**Kick-off: full-size research humanoid**

Our robotics laboratory needs a full-size, torque-controlled humanoid for research on balance, two-handed work and telepresence. We build one a year. Students run it and our own mechanical workshop keeps it alive, so repairs must suit ordinary hand tools.

**What it must do**
- 33 powered body axes and two four-finger hands.
- Carry 2 kg in each hand, and reach at least 750 mm from shoulder to fingertips.
- Walk at 0.25 m/s on a flat laboratory floor.
- Let an operator in another room see in depth, talk, listen and show a face.

**What it must fit**
- Doorways 2.0 m high and 0.9 m wide, upright with its arms hanging.
- Our gantry, which follows it on a slack two-leg sling. The hooks need eyes at least 18 mm wide. Either eye alone must hold the hanging robot. Mass: at most 120 kg.
- The laboratory's 48 V DC supply, through a trailing tether. Mean draw in walking: 700 W.
- Dry indoor rooms at 15 to 30 °C.

**Safety and handling**
- One stop command, given at the robot or from across the room, must cut the power to every drive. The robot may then go limp, since the gantry catches it.
- Handlers steady the hanging robot by its chest, with up to 300 N.
- Leg joints take the most knocks. A failed angle sensor there must be changeable without taking the joint apart.

**Money**
- Materials and bought parts: EUR 150,000 at most. Workshop hours are booked separately, but nothing may need tooling that pays only in series.

Please come back with a layout, the loads at each joint, and an honest list of what falls short or still needs a test.

---

## What 100 kg does to a joint

I aim at 100 kg, and 104 kg with both hands loaded. The 33 axes fall into six per leg, three in the waist, eight per arm and two in the neck. The legs set the drive size:

- **Standing on one leg, hip roll:** 104 × 9.81 × 0.1025 m = 105 N·m, with the hips 205 mm apart.
- **Rising on one bent leg:** with the knee 0.18 m ahead of the weight, it needs 104 × 9.81 × 0.18 = 184 N·m. With a level 350 mm thigh, hip pitch needs 173 N·m.
- **Weight on the toe edge:** 104 × 9.81 × 0.166 = 169 N·m at the ankle.
- **Walking:** a knee that folds 40° in 0.3 s peaks at about 209°/s.

## Choosing the layout

| Question | Chosen | Alternative | Why it loses |
|---|---|---|---|
| Leg drive | Frameless motor on a 100:1 strain wave gear | 10:1 planetary gear | 184 N·m needs 20 N·m at the motor. The chosen motor peaks at 4.8 with a 24 mm stack, so the stack would grow to about 100 mm |
| Torque control | Motor current, plus a six-axis force sensor over each foot | A torque sensor in each large joint | 27 more sensors to pay for |
| Pitch drive | Between two cheeks, 90 mm apart | Outside a single cheek | Adds about 90 mm to each hip's width and leaves one bearing to carry the leg |
| Hip and ankle | Axes that cross in one point | Roll above pitch | Two housings of about 46 mm radius, one above the other, put the axes about 92 mm apart |
| Leg motors' amplifiers | In pelvis, thigh and shin, on a fieldbus | All in the chest | Eleven leads would enter each leg; now three cables do |

Thigh and shin are 350 mm each. The arm is 318 mm to the elbow, 255 to the wrist, 48 between the wrist axes and 245 to the fingertips.

## One drive, fifteen times

All leg and waist axes share the size 25 gear and one motor. The motor gives 1.5 × 100 × 0.75 = 112 N·m continuously, so the gear's 87 N·m is the limit. The gear bears 140 N·m on average, 204 stroke after stroke and 369 for a moment. Walking stays under 204. Higher peaks, up to 333 N·m, are kept for catching a fall.

| Axis | Needed, N·m | Available, N·m |
|---|---|---|
| Hip yaw, waist yaw, collar | No gravity load when upright | 87, 87, 31 rated |
| Hip roll | 105 | 87 rated, 140 average |
| Hip pitch, knee | 173, 184 | 204 repeated |
| Ankle pitch; roll, with weight 80 mm off centre | 169; 82 | 204 repeated; 87 rated |
| Waist pitch, deep bow (roll leans less) | About 123, estimated | 87 rated, 140 average |
| Shoulder pitch and roll, arm level | About 36, estimated; payload alone 14 | 31 rated, 51 average |
| Elbow; upper-arm twist with the elbow bent | About 15, estimated | 18; 31 rated |
| Forearm twist, wrists | 2.9 from the payload | 10; 5.1 rated |
| Neck, 3 kg head at 0.1 m | 2.9 | 5.1 rated |
| Finger, load hooked over three | 19.6 / 3 × 0.034 = 0.22 | 0.5 rated |

The cup's eight M6 screws hold about 180 N·m by friction. Two hardened 4 mm dowels on a 34 mm circle take the other 153 N·m of the highest peak, 4.5 kN each.

## Keeping the bearings from rocking

Each size 25 pitch and roll axis has a crossed roller bearing at the gear and a ball bearing at the far end. In the waist these are 129.5 mm apart along the roll axis, so 303 N·m of pitch torque loads each with 2.3 kN. The crossed roller's outer ring is split, so a ring nut clamps it. A ring of screws would need a wider housing.

The yaw axes have no second support. They get a larger bearing, good for 1,020 N·m of tilt. Waist pitch and roll together ask √2 × 303 = 429 N·m.

In the arms √2 × 64 = 91 N·m of tilt meets crossed rollers that bear 205 in the shoulder. Those at elbow and forearm bear 96. The elbow has a second bearing to help, and its own 23 N·m limits the forearm's tilt to √(64² + 23²) = 68.

## Limbs that are frame and skin

A thigh is an 8 mm front plate tied to two bowed 22 mm struts; the shin's struts are 16 mm. The open back leaves room for amplifiers and cable loops. Hardened sleeves round two screws of each cheek carry joint torque into the end plates.

In the chest, breastplate and back plate are joined by a floor plate and carry the collar housings. A bar across the front gives handlers something to hold. With 300 N at its middle, the slots' inner ends see about 150 N × 66 mm / 1,000 mm³ = 10 MPa. A forward pull also tips the bar on its 10 mm deep feet: 150 N × 56 mm / 5 mm = 1.7 kN in each end screw.

## Making one of each

One robot a year pays for no moulds or patterns.

| Pieces | Material | Process and what it asks |
|---|---|---|
| Housings, plates, pelvis, feet | Aluminium 6061-T6 | Milled or turned, anodised; pocket corners take a cutter, 30 mm radius in the pelvis |
| Leg cheeks, struts, most arm links | Aluminium 7075-T6 | Milled; slim sections need its strength |
| Output hubs, rotor shafts, ring nuts | Stainless steel 303 | Turned; the shafts must not be magnetic |
| Palms, display housing, head crest | PA12 | Laser-sintered; many pockets and curved strips in one piece |
| Finger links; soles | Aluminium 6061-T6; natural rubber | Laser-cut from sheet |

Hip and ankle share their base, front and rear plates, which saves programs and spares.

Gears, motors, bearings, encoders, amplifiers, wrist and neck actuators, finger servos, computer, cameras and force sensors are bought. Gear and bearing sizes must be checked against suppliers' drawings before metal is cut.

## Hands and head

One servo turns each finger's first phalanx, and two crossed links curl the others. The head carries two lenses 60 mm apart, a 4.3 inch display and a speakerphone.

## Power, stop and loose cables

The mean current is 700 / 48 = 14.6 A. Behind an 80 A fuse, one contactor feeds all 41 drives. The button at the waist and its radio receiver both open it. The receiver is bought as a set with its hand-held sender, for stopping the robot from across the room. Logic stays on, so the computer can record what happened.

A limp limb can trap a hand anywhere in its travel, so warning signs on thighs, shins, upper arms and forearms tell handlers to hold the robot by its chest alone. The model leaves these signs out.

Cables cross joints in free loops that must stay slack at the ends of travel. Rubber bushes guard most of the edges they pass.

## Building and reaching it again

Most drives are built on the bench. The order is pelvis, legs, waist and chest, head, then arms. Each cross block gets its front stub and bearing while still empty.

Every leg encoder sits at the motor's rear, under a cover that carries no load. Remove the cover and two M2 screws, and the board comes out past the bearings. At the two hip yaws, first unplug the leads at the pelvis tray and unscrew the converter beside the waist, on the right with the stop receiver. With the waist facing ahead, the motor's can then lifts off and comes out forward, while the motor stays. A groove 26 mm wide takes it past the waist's side plate with 1.4 mm to spare, where a plain round can would overlap the plate by 0.5 mm. Each can has two such grooves, so that it fits either hip.

## Check against the brief

| Target | Verdict |
|---|---|
| 33 axes, two four-finger hands | Met |
| 2 kg per hand | To be tested. A level arm needs about 36 N·m against the shoulder gear's 31 rated, so long holds stay open: gear life and motor heat have to be worked out, and a larger drive fitted if either falls short |
| 750 mm reach | Met: 866 mm |
| 0.25 m/s | To be tested; the knee gives 230°/s for the 209 needed |
| Telepresence | Equipment fitted; to be tested |
| Doorway | Met: 1,739 mm high with straight legs, about 0.7 m wide |
| 120 kg | Not shown yet: 100 kg is my aim. The masses of all pieces and cables must be added up before release; then to be weighed |
| Gantry | Eye size met: 20 mm. Strength missed: each eye bears 140 kg in straight pull, but on one eye the robot hangs askew, and a fall adds a jerk. Even with no slack, a sudden load counts double: 2 × 104 = 208 kg |
| 48 V, 700 W | Voltage met; power to be tested |
| Dry rooms, 15 to 30 °C | Dry use met; motor heating to be tested |
| Stop | Circuit covers all 41 drives; to be tested, with the radio sender from across the room too |
| 300 N at the chest | To be tested: the bar sees only 10 MPa, but its narrow feet put 1.7 kN into each M4 screw |
| Leg sensor change | Met at all twelve joints; at the two hip yaws a converter beside the waist comes off first |
| Ordinary hand tools | Missed where a pitch or roll axis's output bearing, or the gear or motor behind it, is changed in a leg or the waist: the bearing's ring nut needs a special peg socket. Would you accept one, kept with the robot and turned by an ordinary torque wrench? |
| EUR 150,000 | Not costed. Shared drives and plates, no joint torque sensors and no tooling serve it |

Trade-offs, some of them still open:
- Hip roll, waist pitch, a deeply bent leg and weight on the toes also pass their gears' continuous rating. Their mean torque over a working cycle must still be set against the 140 N·m average limit.
- Without joint torque sensors, gear friction disturbs torque control. So the torque control you ask for isn't shown: friction has to be measured on a finished drive, and sensors added where motor current is too coarse a guide.
- There are no brakes.
- The body is open to dust and water.
- The upper arm's slender stem reaches an estimated 380 MPa at the 64 N·m peak, against a yield of 503. That leaves out fatigue, where 7075-T6 endures only about 160 MPa over very many cycles. The stem must be worked out for repeated loads, notches included, and thickened if it fails.

The model that follows has neither of these changes yet, and both hold up its release:
1. Fit larger eye bolts, and strengthen the collar housings under them and the housings' screws. Their size has to be worked out from the sling's slack and stretch, for a slanting pull on one eye.
2. Add hard stops, still to be sized, to the leg, waist and arm joints, perhaps at the cost of a few degrees of travel. There are none so far: software keeps the ranges, but not once the power is cut, and a limp limb can then overstretch its cables.

design.py (build123d, millimetres) builds the pieces and their assembly, and ends with product, the parts list, where each made piece names the folder of its shop programs. Its other words: bodies: what moves as one, the first standing still; joins: how the copies of a body hold; joints: a tree, each at 0 in the pose drawn; loops: pins that close a linkage; couples: gears, screws, belts and cables; cables: drawn only; order: each copy with the way it comes from, and how far; show: about six seconds of the product at work; yearly: how many are made in a year; spec: the ratings, loads, sizes and flows of such a product; drives: what moves each axis; tools: tool points with their payload; balances: it walks, flies, swims or balances; tolerances: datums, sizes and fits that matter, by piece. Part 1 of 6:

FILE: design.py
"""Full-size torque-controlled research humanoid: 33 body axes and two four-finger hands.

Each link is drawn in its own frame, as on the robot's left side with straight limbs: x outward, y rearward, z up.
"""
import math
from collections import defaultdict
from contextlib import contextmanager
from dataclasses import dataclass, replace

from build123d import *


# ---------------------------------------------------------------- skeleton
HIP_X, HIP_Z = 102.5, 837
THIGH, SHIN, ANKLE_Z = 350, 350, 165
WAIST_Z = 303  # over the hips
COLLAR_X, COLLAR_Y, SHOULDER_Z = 152, -16, 270  # from the waist
SHOULDER_X = 140  # from the collar axis
UPPER_ARM, ELBOW_FORWARD = 318, 18
FOREARM, FOREARM_BACK = 255, 40
WRIST_OFFSET = 48
NECK_Y, NECK_Z = 16, 378  # from the waist

STANCE = {
    "waist yaw": -10, "waist pitch": 0, "waist roll": -2, "neck yaw": -29, "neck pitch": 4,
    "left hip yaw": 12, "left hip roll": 13.5, "left hip pitch": 3, "right hip yaw": 25, "right hip roll": 9, "right hip pitch": -10,
    "left collar": 19, "left shoulder pitch": -2, "left shoulder roll": 19.5, "left upper-arm twist": 78, "left elbow": 44,
    "left forearm twist": -83, "left wrist pitch": -7, "left wrist roll": -10,
    "right collar": 30, "right shoulder pitch": -12, "right shoulder roll": 15.5, "right upper-arm twist": 78, "right elbow": 51,
    "right forearm twist": 70, "right wrist pitch": 19, "right wrist roll": 1,
}
FINGERS, CURLS = ("index finger", "middle finger", "little finger", "thumb"), (32, 31, 35, 12)

# range in degrees from straight limbs, peak torque in N m, speed in degrees a second
# The controller also keeps links apart: the knee bends past 125 degrees only under a bent hip, and a rolled ankle has less pitch.
# A forearm's twist counts from the palm 20 degrees short of inward.
# A size 25 gear bears 204 N m stroke after stroke and 369 N m for a moment: the drives keep to the first in walking, and give their peak only to catch a fall.
AXES = {
    "hip yaw": (-45, 45, 333, 180), "hip roll": (-30, 45, 232, 180), "hip pitch": (-95, 45, 263, 230), "knee": (0, 141, 289, 230),
    "ankle pitch": (-75, 42, 222, 230), "ankle roll": (-30, 30, 166, 230),
    "waist yaw": (-60, 60, 303, 120), "waist pitch": (-15, 45, 303, 120), "waist roll": (-20, 20, 303, 120),
    "collar": (-45, 45, 64, 180), "shoulder pitch": (-180, 60, 64, 180), "shoulder roll": (-10, 120, 64, 180), "upper-arm twist": (-90, 90, 64, 180),
    "elbow": (0, 135, 23, 200), "forearm twist": (-90, 90, 23, 200), "wrist pitch": (-80, 80, 10, 200), "wrist roll": (-60, 60, 10, 200),
    "neck yaw": (-80, 80, 10, 200), "neck pitch": (-30, 30, 10, 200), "finger": (0, 65, 1.1, 240),
}

# ---------------------------------------------------------------- fits and screws
EDGE = 0.5  # lead-in chamfer
SLIP = 0.05  # pilots and bonded seats, on the diameter
TIGHT = 0.02  # press fits, on the diameter
K5 = 0.01  # bearing journals, over the nominal diameter
H7 = 0.02  # seats of outer rings, and the holes that dowels slip into, over the nominal diameter
PITCH = {2: 0.4, 2.5: 0.45, 3: 0.5, 4: 0.7, 5: 0.8, 6: 1.0, 8: 1.25}
CLEARANCE = {2: 2.4, 2.5: 2.9, 3: 3.4, 4: 4.5, 5: 5.5, 6: 6.6, 8: 9}
CAP_HEAD = {2: 3.8, 2.5: 4.5, 3: 5.5, 4: 7, 5: 8.5, 6: 10, 8: 13}  # ISO 4762
BUTTON_HEAD = {3: 5.7, 6: 10.5}  # ISO 7380
COUNTERBORE = {2: 4.3, 2.5: 5.05, 3: 6.1, 4: 7.5, 5: 9.5, 6: 11, 8: 14}


def frame(at=(0, 0, 0), z=(0, 0, 1), x=None):
    return Plane(origin=at, x_dir=x, z_dir=z).location


def circle_of(pcd, count, z=0.0, start=0.0, down=False):
    """Screw seats on a pitch circle; the heads face +z, or -z if down."""
    return tuple(Rot(Z=start + 360 * k / count) * Pos(pcd / 2, 0, z) * Rot(X=180 * down) for k in range(count))


def grouped(pcd, offsets, z=0.0):
    """Screw seats on a pitch circle, in four like groups."""
    return tuple(Rot(Z=90 * k + a) * Pos(pcd / 2, 0, z) for k in range(4) for a in offsets)


def radial(radius, z, angles):
    return tuple(Rot(Z=a) * frame((radius, 0, z), (1, 0, 0)) for a in angles)


def seats(way, *points):
    return tuple(frame(p, way) for p in points)


@dataclass(frozen=True, eq=False)
class Screws:
    """A set of like screws. seats: where the heads bear, shanks toward -z; grip: what they clamp; sink: depth of their counterbores."""
    m: float
    length: float
    grip: float
    seats: tuple
    sink: float = 0
    norm: str = "ISO4762"
    locked: bool = True  # with medium thread lock, which is kept away from ABS

    def at(self, place):
        return replace(self, seats=tuple(place * seat for seat in self.seats))

    def only(self, *numbers):
        return replace(self, seats=tuple(self.seats[k] for k in numbers))

    def threads(self):
        return [{"male": False, "d": self.m, "pitch": PITCH[self.m], "from": tuple((s * Pos(Z=-self.grip)).position), "to": tuple((s * Pos(Z=-self.tapped)).position)} for s in self.seats]

    @property
    def tapped(self):
        return self.length + 1.6 * PITCH[self.m]


# ---------------------------------------------------------------- joint drives
@dataclass(frozen=True, eq=False)
class Gear:
    """A cup-type strain wave component set, with the sizes of the CSG-2A series."""
    size: int
    ratio: int
    d: float  # the circular spline: outside, width, pilot (diameter, height), screws
    w: float
    pilot: tuple
    m: float
    pcd: float
    holes: int
    cup_d: float  # the flexspline: outside, length as far as the circular spline, the bore that clears it, boss (diameter, thickness, bore), screws
    cup_l: float
    room: float
    boss: tuple
    cup_m: float
    cup_pcd: float
    cup_count: int
    grams: float


# N m rated, on average, stroke after stroke and for a moment: size 25: 87, 140, 204, 369; size 17: 31, 51, 70, 112; size 14: 10, 14, 36, 70
GEAR_25 = Gear(25, 100, 85, 10, (67, 3), 4, 75, 16, 62, 24, 66.6, (40, 3, 20), 6, 30, 8, 420)
GEAR_17 = Gear(17, 120, 60, 6.5, (48, 2.5), 3, 54, 16, 42.5, 20, 45, (27.2, 3, 10), 5, 19, 6, 150)
GEAR_14 = Gear(14, 100, 50, 6, (38, 2), 3, 44, 8, 35, 17.5, 45, (23, 2.4, 11), 4, 17, 6, 90)
# crossed roller bearings: bore, outside, width. Their static tilting moments are 377, 1020, 205 and 96 N m.
ROLLERS = {"RA7008": (70, 86, 8), "SX011814": (70, 90, 10), "RA5008": (50, 66, 8), "CRBT505": (50, 61, 5)}


@dataclass(frozen=True, eq=False)
class Drive:
    """A frameless motor on a strain wave gear, whose cup turns a hub in a crossed roller bearing. z runs along the axis: the hub's face is z = 0, and the motor lies below it."""
    name: str
    rated: float  # N m at the output: the gear's, or the motor's at 75% efficiency if that is less
    gear: Gear
    gear_l: float  # to the circular spline's seat
    gear_count: int
    roller: str
    roller_z: float
    flange_d: float
    out_seats: tuple
    motor: int
    case_d: float
    end: float
    stator_d: float
    rotor_d: float
    stack: float
    winding: float
    lead_end: float  # the winding's rear end, which the leads leave
    shaft_d: float
    seal_d: float
    bearing_d: float
    idler_d: float
    idler_w: float
    cap_pcd: float
    cap_count: int
    grams: tuple  # stator, rotor

    large = property(lambda d: d.gear is GEAR_25)
    m = property(lambda d: d.gear.m)
    spline = property(lambda d: d.gear_l - d.gear.w)  # the circular spline's front face
    hub_t = property(lambda d: d.spline - d.gear.cup_l)
    flange_t = property(lambda d: max(d.hub_t, d.engaged + 0.5))
    journal = property(lambda d: ROLLERS[d.roller][0] + K5)
    roller_seat = property(lambda d: ROLLERS[d.roller][1] + H7)
    roller_end = property(lambda d: d.roller_z + ROLLERS[d.roller][2])
    wave = property(lambda d: d.gear_l - (GEAR_25 if d.large else GEAR_17).w)  # the wave generator's front face
    front = property(lambda d: d.gear_l + RELIEF + SEAL_W + SEAL_LIP + BEARING_W)  # inner face of the front bearing
    core = property(lambda d: d.front + 0.8)
    winding_d = property(lambda d: d.stator_d - (4 if d.large else 8))  # the room for the winding's front end, inside the gear's screws
    rear = property(lambda d: d.core + d.stack + 2)  # inner face of the rear bearing; both lie within the winding's ends
    back = property(lambda d: d.core + d.stack + d.lead_end + 1)  # inner face of the end cap
    case = property(lambda d: d.back + 1.5)
    ledge = property(lambda d: d.rear + 9.5)  # seat of the encoder board
    plug = property(lambda d: d.ledge + BOARD_T + ENCODER_PLUG[2])
    pin_z = property(lambda d: d.case + 4)
    bearing_seat = property(lambda d: d.bearing_d + H7)
    idler_seat = property(lambda d: d.idler_d + H7)
    engaged = property(lambda d: 7 if d.large else 5)

    def output(self, thickness, sink=0.0):
        """Screws through a link of this thickness into the output flange."""
        length = max(n for n in (6, 8, 10, 12, 14, 16, 20, 25) if n <= thickness - sink + self.engaged + 0.5)
        return Screws(self.m, length, thickness - sink, tuple(Pos(Z=thickness - sink) * s for s in self.out_seats), sink)

    def gear_screws(self, web=0):
        grip = self.gear.w + web
        return Screws(self.m, 2 * int((grip + self.engaged + 0.5) / 2), grip, circle_of(self.gear.pcd, self.gear_count, web - self.spline, 180 / self.gear.holes))

    @property
    def cup_screws(self):
        g = self.gear
        return Screws(g.cup_m, 10 if self.large else 8, g.boss[1], circle_of(g.cup_pcd, g.cup_count, -self.hub_t - g.boss[1], 0, True))

    @property
    def cup_dowels(self):
        """Between the cup's screws at size 25; each stands on z = 0, just inside the cup's boss, and is pressed into the hub."""
        return circle_of(CUP_DOWEL_PCD, 2, 0.2 - self.hub_t - self.gear.boss[1], 180 / self.gear.cup_count) * self.large

    @property
    def cap_screws(self):
        m, length, sink, norm = (3, 10, 2, "ISO7380") if self.large else (2.5, 12, 3, "ISO4762")
        return Screws(m, length, self.end - self.case - sink, circle_of(self.cap_pcd, self.cap_count, sink - self.end, 180 / self.cap_count, True), sink, norm)

    @property
    def encoder_screws(self):
        length, grip, pcd = (5, BOARD_T, 28) if self.large else (8, BOARD_T + MOUNT_H, 27)
        return Screws(2, length, grip, circle_of(pcd, 2, -self.ledge - BOARD_T, 0, True))

    @property
    def dowels(self):
        """Two radial dowels through the link's wall take the drive's torque; each stands on z = 0, in the end cap."""
        return radial(self.case_d / 2 - ARM_DOWEL[1] / 2, -self.pin_z, (0, 180) if self is ARM else DOWEL_ANGLES)

    def pins(self, tube_d, angles):
        """Radial screws through a link's wall, of this outside diameter, into the end cap."""
        grip = 2
        return Screws(3, 6, grip, radial(self.case_d / 2 + grip, -self.pin_z, angles), tube_d / 2 - self.case_d / 2 - grip + 8, "ISO7380")


FLAT = 0.7  # on a rotor shaft's tip; it drives the wave generator
SEAL_W, SEAL_LIP, BEARING_W, BOARD_T, ENCODER_D, ROD_D = 3, 0.7, 5, 1.6, 33, 4
RELIEF = 0.5  # behind the wave generator and the cup's rim
IDLER_BORE = 40  # ball bearings 6808 and 6708
PILOT_D, PILOT_H = 44, 2.5  # on the hubs of the size 25 gear
CENTRE_D = 12  # the smaller hubs have a pilot bore instead, as deep
ROD_BOSS = (9, 7)  # inside each hub, for the encoder rod
CUP_DOWEL, CUP_DOWEL_PCD = (4, 10), 34  # the screws alone hold 180 N m; two hardened dowels take the rest of the 333 N m peak, 4.5 kN each
ARM_NOSE = 5  # an arm drive's hub stands so far out of its housing
ARM_DOWEL, DOWEL_ANGLES = (5, 8), (67.5, 112.5)  # the angles: at elbow and forearm
MAGNET_H, MAGNET_SLEEVE = 2, (5.5, 9)  # a sleeve centres the output encoder's magnet on its rod; sleeve, rod and rotor shaft are not magnetic
ENCODER_PLUG, PLUG_WAY = (10, 5, 5.5), 11.5  # socket and keyed plug together; the least hole on an encoder lead's way
MOUNT_H = 3.5  # the ring under an arm drive's encoder board
CLIP_T, CLIP_GROOVE = 1, 1.1  # retaining rings, by shaft or bore: the groove's diameter, and that of the ring's free edge
SHAFT_RINGS, BORE_RINGS = {10: (9.6, 13.2), 12: (11.5, 15.1), 50: (48.5, 53), 70: (68.5, 73.5)}, {61: (62, 58), 66: (67.8, 62.5)}
LEG = Drive("25", 87, GEAR_25, 40, 16, "RA7008", 11, 74, circle_of(62, 16, 0, 11.25), 25, 88, 89.5, 72, 44, 24, 4, 8, 15, 23, 24, 52, 7, 80, 4, (560, 190))
YAW = replace(LEG, name="yaw", roller="SX011814", roller_z=9, flange_d=75)  # hip and waist yaw have no idler: their bearing takes the 303 N m of the next joints alone
ARM = Drive("17", 31, GEAR_17, 32, 16, "RA5008", 8.5, 58, grouped(50, (-24, -8, 8, 24)), 17, 72, 68, 58, 35, 11, 3, 3, 12, 19, 21, 50, 6, 65, 8, (190, 60))
ELBOW = Drive("elbow", 18, GEAR_17, 32, 8, "CRBT505", 8.5, 53, grouped(40, (-11, 11)), 14, 64, 68, 50, 29, 11, 3, 3, 12, 19, 21, 50, 6, 57, 4, (135, 40))
FORE = replace(ELBOW, name="14", rated=10, gear=GEAR_14)  # the forearm's twist
WEB, HEAD_ROOM = 3, 82.6  # a size 25 drive is screwed to a web of its link; the bore round the screws' heads
# A retainer clamps a yaw bearing's outer ring. The link clamps the inner one through a spacer, which is faced to suit and on which the seal runs.
RETAINER_D, RETAINER_T, YAW_SEAL = 102, 5, (85, 4)
RETAINER_SCREWS = Screws(3, 12, RETAINER_T, tuple(Rot(Z=half + 35 + 22 * k) * Pos(48, 0, RETAINER_T - YAW.roller_z) for half in (0, 180) for k in range(6)))
# In a pitch or roll drive, a ring nut in the housing's neck clamps the bearing's split outer ring; it is set with thread lock, at 100 N m.
# The inner ring is pressed on, and lies between the hub's collar and a retaining ring.
NUT_D, NUT_PITCH, NUT_BORE, NUT_PLAIN = 87, 1, 80.5, 85.5  # its thread, its bore, and the plain ends on both sides of the thread
NUT_MOUTH, NUT_GAP = 5, 2  # how far behind the output face the neck ends, and the nut
NUT_RELIEF, NUT_SLOTS = (87.2, 1.5), (6, 6, 2.5)  # behind the neck's thread: diameter, width; for a peg socket: number, width, depth
NUT_THREAD = (NUT_RELIEF[1] - LEG.roller_z, -NUT_MOUTH)  # z from and to
COVER_H, LID_H, COVER_T = 26.5, 15, 4  # over the end cap; the floor of lid and guard
COVERS = {"Motor cover": COVER_H, "Motor lid": LID_H, "Ankle motor guard": LID_H}
COVER_D, COVER_SKIRT, COVER_ROOM = 92, 43.5, 71  # the can on a hip's yaw motor; the room inside all three
COVER_GROOVE = (26, 42)  # down both sides of the can, which so lifts off past the waist's cheek: width, and the floor's distance from the axis
LEAD_R, LEAD_HOLE = 30, 7.5  # way of a leg motor's lead through its end cap
LID_BUSH, MOTOR_BUSH, COVER_BUSH, PLUG_BUSH, WING_BUSH = BUSHES = (11, 4), (9, 9), (18, 9), (14, 3), (11, 19)  # hole and length of the rubber bushes
LEAD_Z = -LEG.core - LEG.stack - MOTOR_BUSH[0] / 2  # a pitch drive's lead runs straight out of the winding's end, clear of the stator's iron
WIRE_GROOVE, WIRE_R = (5, 1.5), 14  # an arm motor's wires lie potted in a groove behind the end cap's wall (width, wall), and come out at this radius
COVER_SCREWS = Screws(3, 10, 5.5, circle_of(LEG.cap_pcd, 4, -LEG.end - 5.5, 22.5, True), COVER_H)  # into the end cap, which has screws of its own
REAR_PCD = 63
REAR_SCREWS = Screws(4, 8, 2, circle_of(REAR_PCD, 4, -ARM.end - 2, 45, True), 3)  # into the back of a size 17 end cap
SERVO_LARGE, SERVO_SMALL = (46, 46, 18), (30, 42, 14)


def mounting(length, height, pitch=18):
    """Two screws from above through a unit that stands on z = 0, so that it is changed where it sits."""
    return Screws(3, length, height, seats((0, 0, 1), (0, pitch / 2, height), (0, -pitch / 2, height)))


def cover_ways(height):
    """Where leads leave a motor's can, lid or guard, each with its bush."""
    floor = -LEG.end - height
    if height == COVER_H:
        return ((COVER_BUSH, frame((0, -COVER_D / 2, floor + 12.5), (0, -1, 0))),)
    return (LID_BUSH, frame((0, LEAD_R, floor), (0, 0, -1))), (PLUG_BUSH, frame((0, 0, floor), (0, 0, -1)))


LEG_SERVO_SCREWS, ARM_SERVO_SCREWS = mounting(18, SERVO_LARGE[2] - 4), mounting(14, SERVO_SMALL[2] - 4)

# bought actuator of wrists and neck
UNIT_W, UNIT_L, UNIT_BODY, UNIT_D, HORN_D = 42, 84, 54, 38, 30
UNIT_IDLER = (12, 21, 5)  # ball bearing 6801
PIN_D, PIN_FLANGE = 14, (26, 2)  # the idler's pin slips into cheek and bearing, and is screwed on


def horn_screws(thickness):
    return Screws(2.5, 2 * round((thickness + 1.5) / 2), thickness - 2.7, circle_of(17, 6, thickness - 2.7), 2.7)


def pin_screws(wall):
    return Screws(2.5, 8, PIN_FLANGE[1], circle_of(20, 3, wall + PIN_FLANGE[1], 90))


def unit_screws(thickness):
    """Four screws through a plate on the actuator's +x side."""
    return Screws(3, 2 * round((thickness + 2) / 2), thickness - 3.2, seats((1, 0, 0), *[(UNIT_W / 2 + thickness - 3.2, y, z) for y in (-15, 15) for z in (-69, -78)]), 3.2)


UNIT_BACK = frame((0, 0, -UNIT_L), (0, 0, -1), (1, 0, 0))
HORN_THREADS = Screws(2.5, 5.28, 0, circle_of(17, 6))
UNIT_THREADS = Screws(3, 6.2, 0, unit_screws(3.2).seats)
GEARHEAD = [(0, UNIT_BODY - UNIT_L), (UNIT_D, UNIT_BODY - UNIT_L), (UNIT_D, -3), (UNIT_D - 2, -2), (HORN_D + 0.1, -2), (HORN_D + 0.1, -10.05), (0, -10.05)]

# ---------------------------------------------------------------- legs
SPAN, CHEEK_T, CHEEK_R = 45, 12, 40  # half the gap between two cheeks
BLOCK_R, BLOCK_LIP, BLOCK_W, NECK_R = 45.5, 12, 60, 45  # the housing of a pitch drive: how far behind the output face it starts, its width, and its round neck at each end
PITCH_DRIVE = frame((-SPAN, 0, 0), (-1, 0, 0), (0, 1, 0))  # the output lies on the inner side
BLOCK_FRONT, BLOCK_REAR, BLOCK_RIB, EAR_T, EAR_Z, FLANGE_T = 51, 48, 8, 10, 58, 8
BLOCK_X = (BLOCK_LIP - SPAN, BLOCK_LIP + BLOCK_W - SPAN)
ROLL_DRIVE = frame((0, BLOCK_REAR + FLANGE_T, 0), (0, -1, 0), (1, 0, 0))
EAR_ROW = 51
EAR_SCREWS = Screws(6, 16, EAR_T - 2, seats((0, -1, 0), *[(x, BLOCK_REAR - EAR_T + 2, z) for x in (-18, 18) for z in (-EAR_ROW, EAR_ROW)]), 2)
SHORT_DOWEL = (6, 16)  # pressed in by half its length
EAR_DOWELS = seats((0, -1, 0), *[(0, BLOCK_REAR, z) for z in (-EAR_ROW, EAR_ROW)])  # they centre the block on the roll flange and carry the roll torque
STUB = (25, 25, 37, 7)  # shank; ball bearing 6805
STUB_DEPTH, STUB_TIGHT = 7, 0.05
STUB_SEAT = STUB[2] + H7
STUB_PROFILE = [(0, -STUB_DEPTH), (STUB[0] - 1, -STUB_DEPTH), (STUB[0] + STUB_TIGHT, 0.5 - STUB_DEPTH), (STUB[0] + STUB_TIGHT, 0), (28, 0), (28, 4), (STUB[1] + K5, 4), (STUB[1] + K5, 10.5), (STUB[1] - 1, 11), (0, 11)]
FRONT_Y, FRONT_T, REAR_T = -52, 10, 16  # inner face of the front plate
REAR_Y = BLOCK_REAR + FLANGE_T + LEG.spline - REAR_T
BASE_Z, BASE_T, BASE_W, PLATE_W = 76, 15, 84, 70
ROW_Z = BASE_Z + BASE_T / 2
FRONT_ROW = Screws(5, 16, FRONT_T - 4, seats((0, -1, 0), *[(x, FRONT_Y - FRONT_T + 4, ROW_Z) for x in (-25.5, -8.5, 8.5, 25.5)]), 4)
REAR_ROW = Screws(5, 20, REAR_T - 6, seats((0, 1, 0), *[(x, REAR_Y + REAR_T - 6, ROW_Z) for x in (-27, -7, 7, 27)]), 6)
DOWEL_D, DOWEL_L = 6, 26  # two take the shear off the rear row
REAR_DOWELS = seats((0, 1, 0), *[(x, REAR_Y + REAR_T - DOWEL_L, ROW_Z) for x in (-17, 17)])
SMALL_DOWEL, DOWEL_PROUD = (4, 12), 4  # two set each plate that carries a roll axis's bearing
FRONT_DOWELS = seats((0, -1, 0), *[(x, FRONT_Y + SMALL_DOWEL[1] - DOWEL_PROUD, ROW_Z) for x in (-17, 17)])
BASE_DRIVE = frame((0, 0, BASE_Z + BASE_T), (0, 0, -1), (-1, 0, 0))
CAP_T = 6
FRONT_CAP = frame((0, FRONT_Y - FRONT_T, 0), (0, -1, 0), (0, 0, 1))
CAP_SCREWS = Screws(3, 8, CAP_T - 3, circle_of(61, 6, CAP_T - 3), 3)
CAP_D, WAIST_CAP_D, CHEEK_CAP_D = 69, 75, 76
WAIST_CAP_SCREWS = replace(CAP_SCREWS, seats=circle_of(67, 8, CAP_T - 3))
CHEEK_BORE, CHEEK_WINDOW = 44, 48  # for the idler caps of the arms; behind the idler bearing of a leg or the waist

# cheeks: length from the axis, half width at the end, depth of the notch, screws (across, from the axis)
# One cheek serves both legs, so the rear hole nearest the axis stays empty at hip and ankle.
CHEEKS = {
    "Hip": (100, 53, 11, ((-40.5, 78), (-45, 92.5), (-29, 92.5), (29, 92.5), (45, 92.5), (40.5, 78))),
    "Knee": (95, 46, 9, ((-38, 88), (-24, 88), (24, 88), (38, 88))),
    "Ankle": (101, 39, 5, ((-29, 55), (-18, 94), (18, 94), (29, 55))),
    "Waist": (95, 45, 0, ((-36, 88), (-22, 88), (22, 88), (36, 88))),
}
CHEEK_SINK = 5
# Two screws of each cheek pass through dowel sleeves, which set the cheek and carry the joint's torque into the cross plate
DOWEL_SLEEVE, SLEEVE_DEPTH = (8, 7), 3.6
SLEEVED = {"Hip": (2, 4), "Knee": (1, 3), "Ankle": (1, 2), "Waist": (0, 3)}  # from the front
PLAIN = {"Hip": (0, 1, 3), "Knee": (0, 2), "Ankle": (0,), "Waist": (1, 2)}
# Knee and ankle torque pass through the shin as a couple between its struts and its plate: a dowel in each cheek takes the plate's 2.9 kN
SHIN_DOWELS = {"Knee": (-36, 78), "Ankle": (-29, 66)}  # across, from the axis
HEAD_Z, HEAD_T, CROSS_T = -100, 15, 14  # the thigh's head plate; the shin's and the waist's cross plates
KNEE_TOP, KNEE_PLATE_T = 52, 13
KNEE_HOLE_D, KNEE_HOLES = 2.4, radial(NECK_R, -80, [face + pair + a for face in (0, 180) for pair in (-20, 20) for a in (-3, 3)])  # in pairs round the housing's neck
KNEE_SCREWS = Screws(5, 16, KNEE_PLATE_T - 5, seats((0, 0, 1), *[(x, y, KNEE_TOP + KNEE_PLATE_T - 5) for x, y in ((-11, -24), (11, -24), (0, 17), (0, 30))]), 5)
PLATE_WALL = 8
# front plates: z, half width, y of the side edge and of the crown, height of the side wall
THIGH_ROWS = ((-66, 46, -43, -59, 12), (-100, 46, -52, -70, 12), (-140, 44, -54, -76, 8), (-175, 42, -52, -73, 7),
              (-215, 37, -47, -63, 7), (-255, 31, -42, -52, 9), (-287, 29, -39, -46, 12))
SHIN_ROWS = ((-62, 46, -38, -54, 11), (-96, 46, -45, -61, 12), (-130, 43, -45, -64, 8), (-170, 38, -44, -61, 7),
             (-210, 33, -40, -55, 7), (-245, 33, -37, -51, 7), (-263, 38, -36, -50, 9), (-281, 46, -35, -50, 12), (-304, 46, -34, -50, 12))


@dataclass(frozen=True, eq=False)
class Truss:
    """The two bowed struts of a thigh or shin, and the ribs that tie its front plate to them. Struts lie in upright planes at 45 degrees."""
    d: float
    m: float
    top: tuple  # x, y, z
    bow: float  # outward and rearward, at the ribs
    rib_z: float
    foot: tuple  # likewise, and z
    seat: tuple  # y and z of a rib's seat in the front plate
    bulge: tuple  # the rib's path: x, y, and its rise over the seat
    servos: tuple  # heights on the tray
    eye: float  # slant of the recesses round the ribs' screws
    top_screw: tuple  # length, depth of its counterbore, norm

    place = property(lambda t: frame((t.top[0], t.top[1], 0), (1, -1, 0), (1, 1, 0)))
    flat = property(lambda t: t.d / 2 - 2)

    def frames(self):
        return self.place, frame((-self.top[0], self.top[1], 0), (1, 1, 0), (-1, 1, 0))

    def end_screws(self, upper, lower):
        """In a strut's own frame, x along its bow and y up: through plates of these thicknesses."""
        ends = ((upper, 1, 0, self.top[2], *self.top_screw), (lower, -1, *self.foot, 20, self.m + 0.5, "ISO4762"))
        return [Screws(self.m, length, t - sink, seats((0, way, 0), (s * math.sqrt(2), z + way * (t - sink), 0)), sink, norm) for t, way, s, z, length, sink, norm in ends]

    def tie_screw(self, side):
        """Through a strut into the rib's end."""
        return Screws(5, 5 * round((2 * self.flat + 9) / 5), 2 * self.flat, seats((0, 0, -side), (self.bow * math.sqrt(2), self.rib_z, -side * self.flat)))

    @property
    def face_screws(self):
        return Screws(4, 12, 3, seats((0, -1, 0), *[(x, self.seat[0] - 3, self.seat[1]) for x in (RIB_X, -RIB_X)]))


RIB_X, RIB_END_D = 15, 13
THIGH_TRUSS = Truss(22, 6, (26, 32, HEAD_Z), 17, -177, (-10, KNEE_TOP + KNEE_PLATE_T - THIGH), (-60, -194), ((27, -27, 6), (50, 1, 14), (57, 23, 17)), (-128, -178, -228), 15, (16, 8.5, "ISO7380"))
SHIN_TRUSS = Truss(16, 5, (18, 12, -CHEEKS["Knee"][0]), 13, -166, (3, CHEEKS["Ankle"][0] - SHIN), (-48, -200), ((26, -25, 10), (41, -7, 27), (44, 7, 33)), (-152, -200), 50, (20, 5.5, "ISO4762"))
PLATE_FOOT_SCREWS = Screws(5, 16, KNEE_PLATE_T - 5.5, seats((0, 0, -1), *[(x, -38.5, KNEE_TOP + 5.5 - THIGH) for x in (-14, 14)]), 5.5)
TRAY_Y, TRAY_T = -21, 6
SENSOR_D, SENSOR_H, SENSOR_PLATE_T, SOLE_T = 85, 26, 8, 3
FOOT_H = ANKLE_Z - BASE_Z - BASE_T - SENSOR_H - SENSOR_PLATE_T
SENSOR_SCREWS = Screws(5, 10, SENSOR_PLATE_T - 5, circle_of(56, 6, FOOT_H + 5, 0, True), 5)
SENSOR_TOP = LEG.output(BASE_T, 6).only(*range(0, 16, 2)).at(Pos(Z=ANKLE_Z - BASE_Z - BASE_T))
FOOT_SCREWS = Screws(5, 12, SENSOR_PLATE_T - 5, seats((0, 0, 1), *[(x, y, FOOT_H + SENSOR_PLATE_T - 5) for x in (-22, 22) for y in (-46, 46)]), 5)
# corners of the foot's facets on its outer half: x, y, z
FOOT_RIM = ((0, -92, 22), (11, -97, 20), (17, -166, 8), (60, -167, 8), (82, -118, 8), (58, -62, 12), (41, -8, 14), (42, 40, 14), (51, 72, 15), (77, 82, 8), (77, 126, 8), (30, 133, 8), (0, 118, 12))
FOOT_CORNER_R = 6.5  # inside corners of the outline
FOOT_CREST = ((0, -62, FOOT_H), (33, -56, FOOT_H), (33, 0, FOOT_H), (33, 56, FOOT_H), (0, 60, FOOT_H), (40, -114, 27), (42, 96, 25))
FOOT_FACETS = ((13, 0, 1), (13, 1, 18), (13, 18, 14), (1, 2, 18), (2, 3, 18), (3, 4, 18), (4, 5, 18), (5, 14, 18), (5, 6, 14), (6, 15, 14), (6, 7, 15), (7, 16, 15),
               (7, 8, 16), (8, 19, 16), (8, 9, 19), (9, 10, 19), (10, 11, 19), (11, 12, 19), (12, 17, 19), (17, 16, 19), (13, 14, 15, 16, 17))

# ---------------------------------------------------------------- pelvis, waist and chest
PELVIS_Z = 100
PELVIS_FLOOR = BASE_Z + BASE_T + LEG.spline
PELVIS_ROWS = ((0, 78, 141), (40, 77, 142), (80, 75, 151), (120, 71, 168), (162, 65, 196))  # x, half depth, top
PELVIS_X, PELVIS_ROOM = 157, (298, 112, 30)  # half width
DRUM_D = 107
GIMBAL_Z = -CHEEKS["Waist"][0]
WAIST_DRIVE = Pos(Z=WAIST_Z + GIMBAL_Z)
DRUM_SCREWS = Screws(4, 25, PELVIS_FLOOR - PELVIS_Z - 4.5, circle_of(98, 12, PELVIS_Z + 4.5, 15, True), 4.5)
IMU_SCREWS = Screws(3, 20, PELVIS_FLOOR - PELVIS_Z - 5.5, seats((0, 0, -1), (52, 41, PELVIS_Z + 5.5), (64, 45, PELVIS_Z + 5.5)), 5.5)
SCALLOPS, SCALLOP_Y, SCALLOP_DEPTH = ((2, 34), (42, 58), (62, 80)), -54, 5  # under the front edge, with ribs between them
DRUM_HOLES = ((0, -21), (0, -36), (0, -51), (35, -51))  # in its front: angle, level
PELVIS_TRAY_T = 7  # behind the pelvis, for the servo drives of both hip yaws, waist yaw and waist roll
PELVIS_SERVOS = {name: Pos(49 * (k - 1.5), 106, PELVIS_Z) for k, name in enumerate(("right hip yaw", "waist yaw", "waist roll", "left hip yaw"))}
PELVIS_TRAY_SCREWS = Screws(4, 10, PELVIS_TRAY_T - 4.2, seats((0, 0, -1), *[(x, 54, PELVIS_Z - PELVIS_TRAY_T + 4.2) for x in (-36, -24, 24, 36)]), 4.2)
FLOOR_Z, FLOOR_T, FLOOR_W = 72, 14, 104
FLOOR_WINDOW = ((-36, 12), (8, 12), (8, -12), (41, -12), (41, 50), (-36, 50))  # the waist pitch motor's lead rises straight through it at any roll
BREAST_ROW = Screws(5, 16, FRONT_T - 4, seats((0, -1, 0), *[(15 * k, FRONT_Y - FRONT_T + 4, FLOOR_Z + FLOOR_T / 2) for k in range(-3, 4)]), 4)
BACK_ROW = Screws(5, 20, REAR_T - 6, seats((0, 1, 0), *[(15 * k, REAR_Y + REAR_T - 6, FLOOR_Z + FLOOR_T / 2) for k in range(-3, 4, 2)]), 6)
BREAST_DOWELS = seats((0, -1, 0), *[(x, FRONT_Y + SMALL_DOWEL[1] - DOWEL_PROUD, FLOOR_Z + FLOOR_T / 2) for x in (-37.5, 37.5)])
BACK_DOWELS = seats((0, 1, 0), *[(x, REAR_Y - SMALL_DOWEL[1] + DOWEL_PROUD, FLOOR_Z + FLOOR_T / 2) for x in (-30, 30)])
WING_Z, WING_TOP, WING_X, COLLAR_R, COLLAR_TOP = 144, 163, 76, 46, 208
COLLAR_DRIVE = Pos(COLLAR_X, COLLAR_Y, WING_Z + 5 + ARM.end)
WING_SCREWS = Screws(5, 20, WING_TOP - WING_Z - 5.5, seats((0, 0, 1), *[(x, y, WING_TOP - 5.5) for x in (82.5, 93) for y in (FRONT_Y - 4.2, REAR_Y + REAR_T / 2)]), 5.5)
WING_THROUGH = 14  # the outer wing screws' holes are tapped through the tips of breastplate and back plate
BAR_SCREWS = Screws(4, 20, WING_TOP - WING_Z - 6, seats((0, 0, -1), (111, -57, WING_Z + 6)), 6)
EYE_BOLT = Screws(8, 13, 0, seats((0, 0, 1), (115, 58, WING_TOP)))  # DIN 580, 140 kg each, for the gantry's rope
EYE = (20, 36, 6)  # the ring's bore and outside, the collar's height
SHELF_T = 6
SHELF_SCREWS = Screws(4, 12, SHELF_T - 2, seats((0, 0, 1), *[(84, y, WING_TOP + SHELF_T - 2) for y in (-30, 20, 60)]), 2)
SPINE_Y, SPINE_T = NECK_Y + UNIT_W / 2, 10  # the rack behind the neck
SPINE_TOP, CLIP_X, CLIP_WALL, CLIP_D = 264, 54, 2.5, 20  # a clip on each side holds the trunk cables
CLIP_SCREW = Screws(4, 8, 1.6, seats((0, 0, 1), (18, 0, 1.6)))
CLIPS = {side: Pos(side * CLIP_X, SPINE_Y + SPINE_T / 2, SPINE_TOP) * Rot(Z=90 - 90 * side) for side in (1, -1)}
SPINE_SCREWS = Screws(4, 10, SHELF_T - 4.2, seats((0, 0, -1), *[(x, SPINE_Y + SPINE_T / 2, WING_TOP + 4.2) for x in (-76, -48, -16, 16, 48, 76)]), 4.2)
RACK = tuple(frame((32 * i, SPINE_Y + SPINE_T, z), (0, 1, 0), (1, 0, 0)) for z in (196, 242) for i in range(-2, 3))
COMPUTER = (140, 112, 44)  # its depth
COMPUTER_SCREWS = Screws(4, 12, SHELF_T, seats((0, 0, 1), *[(x, y, WING_TOP + SHELF_T) for x in (-58, 58) for y in (-4, 28)]))
CONVERTER, CONTACTOR_SIZE = (42, 36, 14), (38, 44, 30)
CONVERTER_SCREWS, CONTACTOR_SCREWS = mounting(18, CONVERTER[2]), mounting(35, CONTACTOR_SIZE[2])
CONVERTERS = tuple(Pos(x, -29, WING_TOP + SHELF_T) for x in (-48, 0, 48))
POWER_BOARD = (96, 72)
POWER_PLACE = frame((0, SPINE_Y - 8, 224), (0, -1, 0), (1, 0, 0))
POWER_HOLES = tuple((x, y) for x in (-43, 43) for y in (-31, 31))
OUTLET_PITCH, OUTLET_Y, ARM_OUTLET, PLUG_H = 12.6, 26, (42.5, 19.5), 16
OUTLETS = {"right arm": (-ARM_OUTLET[0], ARM_OUTLET[1]), "left arm": ARM_OUTLET,
           **{name: (OUTLET_PITCH * (k - 2.5), OUTLET_Y) for k, name in enumerate(("right hip", "right knee", "brake", "waist", "left knee", "left hip"))}}
BOARD_FUSES = {name: (x, y - (17 if "arm" in name else 20)) for name, (x, y) in OUTLETS.items()}
INLET_X, INLET_Y = 10, -26.5
FAN_PLACE = frame((72, SPINE_Y, 238), (0, -1, 0), (1, 0, 0))
BOX_SCREWS = Screws(4, 35, 28, seats((0, 0, 1), (-22, -62, CHEEK_T + 28), (22, -62, CHEEK_T + 28)), 7)
RECEIVER_SCREWS = Screws(3, 25, 20, seats((0, 0, 1), (-30, -40, CHEEK_T + 55), (30, -40, CHEEK_T + 55)), 4, locked=False)
TETHER_SCREWS = Screws(4, 20, REAR_T - 2, seats((0, -1, 0), (-20, REAR_Y + 2, 104), (20, REAR_Y + 2, 104)), 2)
FUSES = tuple(frame((x, REAR_Y + REAR_T, 108), (0, 1, 0), (1, 0, 0)) for x in (42, -42))
FUSE_SCREWS = mounting(8, 3, 28)
FLOOR_SERVO = Pos(-25, -20, FLOOR_Z + FLOOR_T)
# Contactor and main fuse sit on the floor's two edges, with their terminals and screws toward the open flanks.
CONTACTOR, MAIN_FUSE = (frame((side * FLOOR_W / 2, y, FLOOR_Z + FLOOR_T / 2), (side, 0, 0), (0, 0, 1)) for side, y in ((1, 14), (-1, 4)))
MAIN_FUSE_SIZE, FUSE_STUD_Y = (16, 56, 20), 15  # for a MIDI fuse, bolts 30 apart
STUD_X, BOOT = 12, (12, 22, 11)  # the contactor's two studs, and the boots over their cable lugs: width, length, height
BOOTS = (Pos(STUD_X), Pos(-STUD_X) * Rot(Z=90))
WING_WAY = (100, 14)  # each main core rises through a wing, 44 in front of the eye bolt
MAIN_FUSE_SCREWS = mounting(25, MAIN_FUSE_SIZE[2])
JUNCTION, JUNCTION_SIZE = frame((0, REAR_Y + REAR_T, 60), (0, 1, 0), (0, 0, 1)), (24, 92, 20)
JUNCTION_SCREWS = mounting(25, JUNCTION_SIZE[2], 82)
POWER_POSTS = Screws(3, 6, 0, tuple(POWER_PLACE * Pos(x, y, -8) for x, y in POWER_HOLES))
FAN_SCREWS = Screws(3, 40, 34, seats((0, 0, 1), (-16, -16, 34), (16, 16, 34)))
STOP_BUTTON = [(0, 0), (13, 0), (13, 6), (24, 6), (24, 15), (19, 19), (0, 19)]
NECK_PLATE_T = 10
NECK_DRIVE = Pos(0, NECK_Y, NECK_Z - UNIT_W / 2 - NECK_PLATE_T) * Rot(Z=90)

# ---------------------------------------------------------------- arms
HUB_T, TUBE_D = 10, 80
HUB_SCREWS = Screws(3, 8, TUBE_D / 2 - ARM.case_d / 2, radial(TUBE_D / 2, 5, [90 * k + 45 + a for k in range(4) for a in (-15, -5, 5, 15)]), norm="ISO10642")
FOOT_HUB_SCREWS = HUB_SCREWS.only(1, 3, 4, 6, 9, 11, 12, 14)
BARREL_X, BARREL_D, BARREL_RISE = (-40, 74), 94, 3  # ends; the inner end's diameter and how much higher it lies
SHOULDER_DRIVE = frame((BARREL_X[1] + 2, 0, 0), (1, 0, 0), (0, 1, 0))
ARM_SPAN, FORK_T, SHOULDER_CAP_T, SHOULDER_CAP_D = (ARM.end + 1) / 2, 5.5, 5, 76
SHOULDER_ROLL_DRIVE = frame((0, -ARM_SPAN, 0), (0, -1, 0), (1, 0, 0))
SLEEVE_D, SLEEVE_Z = 82, (-61, -114)
SOCKET_D, SOCKET_END = 77, -111  # the roll housing runs on inside the sleeve, and holds the twist drive over its whole length
TWIST_DRIVE = frame((0, 0, -116), (0, 0, -1), (1, 0, 0))
RING_T = 11
ELBOW_DRIVE = frame((ARM_SPAN, 0, 0), (1, 0, 0), (0, 1, 0))
PRONG_T, ELBOW_DISC_T, ROOT_R = 8, 11, 12
# The upper arm's inner faces stand so far inside the fork's gap: at the loop's top, at the waist and at the root.
BLADE_INSET = (4, 2, 5)
STEM_INSET = (6, 7, 7.5)  # the stem leads the twist's torque to the elbow's output bearing, and is deepened inward for it
FOREARM_R, FOREARM_END = 36, -106
FOREARM_DRIVE = frame((0, FOREARM_BACK, FOREARM_END - 2), (0, 0, -1), (1, 0, 0))
SPOT_D, SPOT_R = 8.5, 38  # spot faces in the forearm's flare, where the twist drive's front screw and dowels go in
SPOT_FACES = tuple(FOREARM_DRIVE * seat for seat in radial(SPOT_R, -FORE.pin_z, (DOWEL_ANGLES[0], 90, DOWEL_ANGLES[1])))
WRIST_FORK = FOREARM + FOREARM_END - 2  # from the output face to the wrist
WRIST_PITCH_UNIT = frame((-UNIT_L / 2, 0, 0), (-1, 0, 0), (0, 0, -1))
WRIST_ROLL_UNIT = frame((0, UNIT_L / 2, 0), (0, 1, 0), (0, 0, 1))
ARM_IDLER_SCREWS = Screws(3, 6, 1.8, circle_of(56, 4, 1.8, 45), 3.2)
BULB_SCREWS = Screws(3, 8, 2, circle_of(56, 8, 2, 22.5), 12)
YOKE_T, YOKE_Z = 6, -34
PALM_SCREWS = Screws(4, 12, 4, seats((0, 0, 1), *[(x, y, YOKE_Z - 4) for x in (-11, 11) for y in (-14, 14)]), 4)
CENTRE = [(0, 0.2 - PILOT_H), (CENTRE_D - 1, 0.2 - PILOT_H), (CENTRE_D - H7, 0.2 + EDGE - PILOT_H)]  # a spigot's end in the pilot bore
CENTRE_PLUG = [*CENTRE, (CENTRE_D - H7, 0), (CENTRE_D + STUB_TIGHT, 1), (CENTRE_D + STUB_TIGHT, RING_T), (17, RING_T), (17, RING_T + 2), (15, RING_T + 3), (0, RING_T + 3)]
HUB_PROFILE = [*CENTRE, (CENTRE_D - H7, 0), (ARM.case_d - 1, 0), (ARM.case_d - SLIP, EDGE), (ARM.case_d - SLIP, HUB_T - EDGE), (ARM.case_d - 1, HUB_T), (36, HUB_T), (36, 4), (0, 4)]
BARREL_FOOT = Pos(Z=COLLAR_DRIVE.position.Z - SHOULDER_Z)
MOUTH_D, BARREL_WEB, BARREL_COVER_Z = 82, -ARM.end - 4, -ARM.end - 26  # the web's and the cover's faces toward the neck
BARREL_COVER = [(0, BARREL_COVER_Z), (76, BARREL_COVER_Z), (76, BARREL_COVER_Z - 14), (MOUTH_D - 0.2, BARREL_COVER_Z - 14), (MOUTH_D - 0.2, BARREL_WEB - EDGE), (MOUTH_D - 1.2, BARREL_WEB),
                (52, BARREL_WEB), (52, BARREL_COVER_Z + 4), (0, BARREL_COVER_Z + 4)]
BARREL_COVER_SCREWS = Screws(4, 30, 24, circle_of(REAR_PCD, 4, -ARM.end - 24, 45, True), 2)
BARREL_SERVO = frame((0, 0, BARREL_COVER_Z), (0, 0, -1), (1, 0, 0))
FORK_HUB = Pos(-SHOULDER_X) * SHOULDER_DRIVE
FORK_IDLER = frame((0, ARM_SPAN + FORK_T, 0), (0, 1, 0), (1, 0, 0))
SHOULDER_CAP = CENTRE + [(d, FORK_T + z) for d, z in ((CENTRE_D - H7, 0), (SHOULDER_CAP_D, 0), (SHOULDER_CAP_D, SHOULDER_CAP_T - 1), (SHOULDER_CAP_D - 2, SHOULDER_CAP_T), (32, SHOULDER_CAP_T), (32, SHOULDER_CAP_T + 2), (29, SHOULDER_CAP_T + 3.5), (0, SHOULDER_CAP_T + 3.5))]
SLEEVE_BORE = SOCKET_D + 0.3

SLEEVE = [(SLEEVE_BORE, SLEEVE_Z[0] - EDGE), (SLEEVE_BORE + 1, SLEEVE_Z[0]), (SLEEVE_D, SLEEVE_Z[0]), (SLEEVE_D, SLEEVE_Z[1] + EDGE), (SLEEVE_D - 1, SLEEVE_Z[1]), (SLEEVE_BORE + 1, SLEEVE_Z[1]), (SLEEVE_BORE, SLEEVE_Z[1] + EDGE)]
SLEEVE_SCREW = Screws(3, 3, 0, radial(SOCKET_D / 2 + 3, -84, (90,)), norm="ISO4026")
TWIST_WAY_Z, TWIST_WAY_FACE = -43, 13  # the twist drive's leads leave the roll housing, through a spot face of this diameter
BARREL_SLOT = (14, 7, -52)  # under the barrel's mouth: length, height, z
TWIST_SCREWS = ARM.output(RING_T).only(*range(4, 8), *range(12, 16))
ELBOW_AT = Pos(0, -ELBOW_FORWARD, -UPPER_ARM)
ELBOW_IDLER = frame((-ARM_SPAN - PRONG_T, 0, 0), (-1, 0, 0), (0, 1, 0))
BULB = frame((UNIT_L / 2 + YOKE_T, 0, 0), (1, 0, 0), (0, 1, 0))
WRIST_HUB = frame((0, 0, WRIST_FORK), (0, 0, -1), (1, 1, 0))

# ---------------------------------------------------------------- hands
PHALANX, FINGERTIP, FINGER_W, FINGER_R = 34, 29, 20, 8
CRANK, CRANK_ANGLE = 6.5, 32  # the coupling links' pins, from each knuckle
KNUCKLE_Z, FINGER_PITCH = -142, 28.5
PALM_TURN = {side: Rot(Z=-20 * side) for side in (1, -1)}  # each hand sits turned on its yoke
FINGER_SERVO = (15, 17, 37)
FINGER_SERVO_SCREWS = Screws(2, 8, 4, seats((0, -1, 0), (-6, -12.5, 18), (1, -12.5, 18)), 30)
HORN_FACE, FINGER_HORN_D = 8.4, 12  # the servo's horn is let into the first phalanx
FINGER_HORN_SCREWS = Screws(2, 4, FINGER_W / 2 - HORN_FACE, seats((1, 0, 0), (FINGER_W / 2, 0, 3.5), (FINGER_W / 2, 0, -3.5)))
CONTROLLER_SCREWS = Screws(3, 10, 6, seats((0, 0, -1), (0, 14, -6), (0, -14, -6)), 40)
CONTROLLER_THREADS = replace(CONTROLLER_SCREWS, length=11.2)
KNUCKLE_SHOULDER, LINK_SHOULDER = 8, 2.5  # of the shoulder screws 4 x 8 and 3 x 2.5
LINK_T, LAP = 2, FINGER_R + 5
TIP_R, PAD_Z, PAD_T = 6, -18, 0.5  # the fingertip; where its tactile film starts, and how thick that is
LINK_L = math.hypot(2 * CRANK * math.cos(math.radians(CRANK_ANGLE)), PHALANX)

# ---------------------------------------------------------------- head
JAW_T, HEAD_PLATE_Z, HEAD_PLATE_T = 8, 31, 7
NECK_PITCH_UNIT = frame((UNIT_L / 2, 0, 0), (1, 0, 0), (0, 0, -1))
JAW_SCREWS = Screws(3, 12, JAW_T - 3.2, seats((1, 0, 0), *[(UNIT_L / 2 + JAW_T - 3.2, y, HEAD_PLATE_Z + HEAD_PLATE_T / 2) for y in (-50, -24)]), 3.2)
FACE_Y, FACE_W, FACE_Z, DISPLAY = -124, 132, (-12, 58), (105.5, 6, 67)
FRAME_T = 3
FRAME_SCREWS = Screws(2, 5, FRAME_T - 1.2, seats((0, -1, 0), *[(x, FACE_Y + 1.2, z) for x in (-60, 60) for z in (-5, 43)]), 1.2)
DISPLAY_PAD, PAD_ROOM = (80, 1.5, 50), 1  # foam behind the display, squeezed by a third
DISPLAY_PLUG, DISPLAY_PLUG_AT = (7, 12, 22), frame((48, FACE_Y + FRAME_T + DISPLAY[1], 36), (0, 1, 0), (1, 0, 0))
HEAD_TOP = HEAD_PLATE_Z + HEAD_PLATE_T
BEZEL_SCREWS = Screws(3, 10, 4, seats((0, 0, 1), (-8, -99, HEAD_TOP + 4), (8, -99, HEAD_TOP + 4)))
CREST_SCREWS = Screws(3, 8, 3, seats((0, 0, 1), *[(x, y, FACE_Z[1] + 3) for x in (-60.5, 60.5) for y in (-116, -109)]), 20)
CAMERA_SCREWS = Screws(3, 12, HEAD_PLATE_T, seats((0, 0, -1), (-25, -62, HEAD_PLATE_Z), (25, -62, HEAD_PLATE_Z)), locked=False)
LENSES = tuple(frame((x, -94, 82), (0, -1, 0)) for x in (-30, 30))
SPEAKER_SCREWS = Screws(3, 12, HEAD_PLATE_T, seats((0, 0, -1), (-14, 32, HEAD_PLATE_Z), (14, 32, HEAD_PLATE_Z)), locked=False)
NAPE_SCREWS = Screws(3, 12, HEAD_PLATE_T, seats((0, 0, -1), (-7, 56, HEAD_PLATE_Z), (7, 56, HEAD_PLATE_Z)))  # the crest's rear foot
LENS = [(0, 0), (24, 0), (24, 9), (22, 10), (17, 10), (14, 7), (10, 7), (7, 8.5), (0, 9)]
# strips of the head trim: a number along each, then points on one edge, in its middle and on the other edge
BAND = ((0, 66, -112, 59, 66.6, -112, 63, 66, -112, 68), (1, 70, -70, 74, 71.5, -69, 84, 69, -68, 95), (2, 73, -28, 76, 73.5, -29, 90, 69, -31, 104), (3, 74, 17, 75, 73.5, 13, 94, 67, 7, 113),
        (4, 66, 60, 68, 65, 54, 98, 58, 43, 126), (5, 40, 78, 46, 42, 80, 91, 34, 67, 134), (6, 0, 86, 20, 0, 92, 80, 0, 76, 138))
CREST = ((0, -50, 54, 122, 0, 80, 124, 50, 54, 122), (1, -45, 39, 150, 0, 62, 159, 45, 39, 150), (2, -35, 18, 170, 0, 30, 183, 35, 18, 170), (3, -24, -7, 182, 0, -3, 192, 24, -7, 182),
         (4, -16, -34, 188, 0, -34, 193, 16, -34, 188), (5, -9, -65, 186, 0, -65.5, 188.5, 9, -65, 186), (6, -4, -96, 175, 0, -96.4, 176, 4, -96, 175), (7, -2.5, -121, 164, 0, -121.3, 164.6, 2.5, -121, 164))
BROW = ((0, 68, -84, 80, 69.6, -78, 83, 68, -72, 86), (1, 64, -99, 99, 65.5, -96, 101, 64, -92, 104), (2, 54, -110, 114, 55, -108, 118, 53, -104, 121),
        (3, 28, -115, 114, 28, -114, 119.5, 28, -110, 124), (4, 0, -120, 108, 0, -119, 114.5, 0, -114, 120))


# ================================================================ features
def contour(*nodes):
    """A closed outline. (u, v): a corner; (u, v, r): a rounded one; a list: an arc or a smooth curve from the node before, through its points."""
    edges, last = [], nodes[0][:2]
    for node in (*nodes[1:], nodes[0]):
        end = (node[-1] if isinstance(node, list) else node)[:2]
        if isinstance(node, list):
            points = [Vector(*p[:2]) for p in (last, *node)]
            arc = Edge.make_three_point_arc(points[0], points[len(points) // 2], points[-1])
            edges.append(arc if all(arc.distance_to(p) < 0.01 for p in points) else Edge.make_spline(points))
        elif end != last:
            edges.append(Edge.make_line(last, end))
        last = end
    face = Face(Wire(edges))
    for u, v, r in (p for p in (n[-1] if isinstance(n, list) else n for n in nodes) if len(p) == 3):
        face = face.fillet_2d(r, [face.vertices().sort_by_distance((u, v, 0))[0]])
    return face


def symmetric(*nodes):
    """The outline whose half at u >= 0 runs through these nodes; a curve that starts or ends on u = 0 is drawn whole."""
    flip = lambda p: (-p[0], *p[1:])
    ends = [n[-1] if isinstance(n, list) else n for n in nodes]
    back = [flip(ends[-1])] * bool(ends[-1][0])
    for node, before in zip(nodes[:0:-1], ends[-2::-1]):
        back.append([*map(flip, node[-2::-1]), flip(before)] if isinstance(node, list) else flip(before))
    nodes = [*nodes, *back]
    if not ends[-1][0] and isinstance(nodes[len(ends) - 1], list):
        nodes[len(ends) - 1:len(ends) + 1] = [nodes[len(ends) - 1] + nodes[len(ends)]]
    if not ends[0][0] and isinstance(nodes[1], list):
        nodes = [nodes[-2][-1] if isinstance(nodes[-2], list) else nodes[-2], nodes[-1] + nodes[1], *nodes[2:-1]]
    return contour(*nodes)


def polar(r, angle):
    return r * math.cos(math.radians(angle)), r * math.sin(math.radians(angle))


def waisted(r, angle, end):
    """Nodes from the top of a circle, round it to this angle, and on a tangent arc to an end."""
    middle = Edge.make_tangent_arc(polar(r, angle), polar(1, angle - 90), end[:2]) @ 0.5
    return (0, r), [polar(r, 45), polar(r, angle)], [(middle.X, middle.Y), end]


def disc(d, u=0.0, v=0.0):
    return Face(Wire.make_circle(d / 2, Plane((u, v, 0))))


def rounded(u0, u1, v0, v1, r=0.0):
    return contour(*[(u, v, r) if r else (u, v) for u, v in ((u0, v0), (u1, v0), (u1, v1), (u0, v1))])


def along(axis, face, start, end, mode=Mode.ADD):
    """Extrudes an outline along x, y or z; it is drawn in (y, z), (x, z) or (x, y)."""
    plane = {"x": Plane.YZ.offset(start), "y": Plane.XZ.offset(-start), "z": Plane.XY.offset(start)}[axis]
    extrude(plane * face, end - start, dir=[float(axis == a) for a in "xyz"], mode=mode)


def spun(profile):
    return Solid.revolve(Face(Wire.make_polygon([(d / 2, 0, z) for d, z in profile])), 360, Axis.Z)


def turn(profile, place=Location(), mode=Mode.ADD):
    """Revolves a half section, given as (diameter, z), about the z axis of a place."""
    revolve(place * Face(Wire.make_polygon([(d / 2, 0, z) for d, z in profile])), Axis(place), mode=mode)


def ring(outer, inner, z0, z1):
    return [(inner, z0), (outer, z0), (outer, z1), (inner, z1)]


def bore(d, z0, z1, place=Location()):
    turn(ring(d, 0, z0, z1), place, Mode.SUBTRACT)


def lead_in(d, z, place=Location(), way=1):
    """The chamfer at a bore's mouth, which lies at z and opens toward +z (1) or -z."""
    turn([(0, z - way * EDGE), (d, z - way * EDGE), (d + 2 * EDGE, z), (d + 2 * EDGE, z + way * 0.3), (0, z + way * 0.3)], place, Mode.SUBTRACT)


def ream(d, depth, place, mouth=0.3):
    """A blind dowel hole that goes down from z = 0, with its pilot drill's point."""
    pilot = round(20 * d - 3.2) / 20
    turn([(0, mouth), (d, mouth), (d, -depth), (pilot, -depth), (pilot, -depth - 0.7), (0, -depth - 0.7 - 0.3 * pilot)], place, Mode.SUBTRACT)


def dowel_profile(d, length, hollow=0):
    return [(hollow, 0), (d - 0.8, 0), (d, 0.4), (d, length - 0.4), (d - 0.8, length), (hollow, length)]
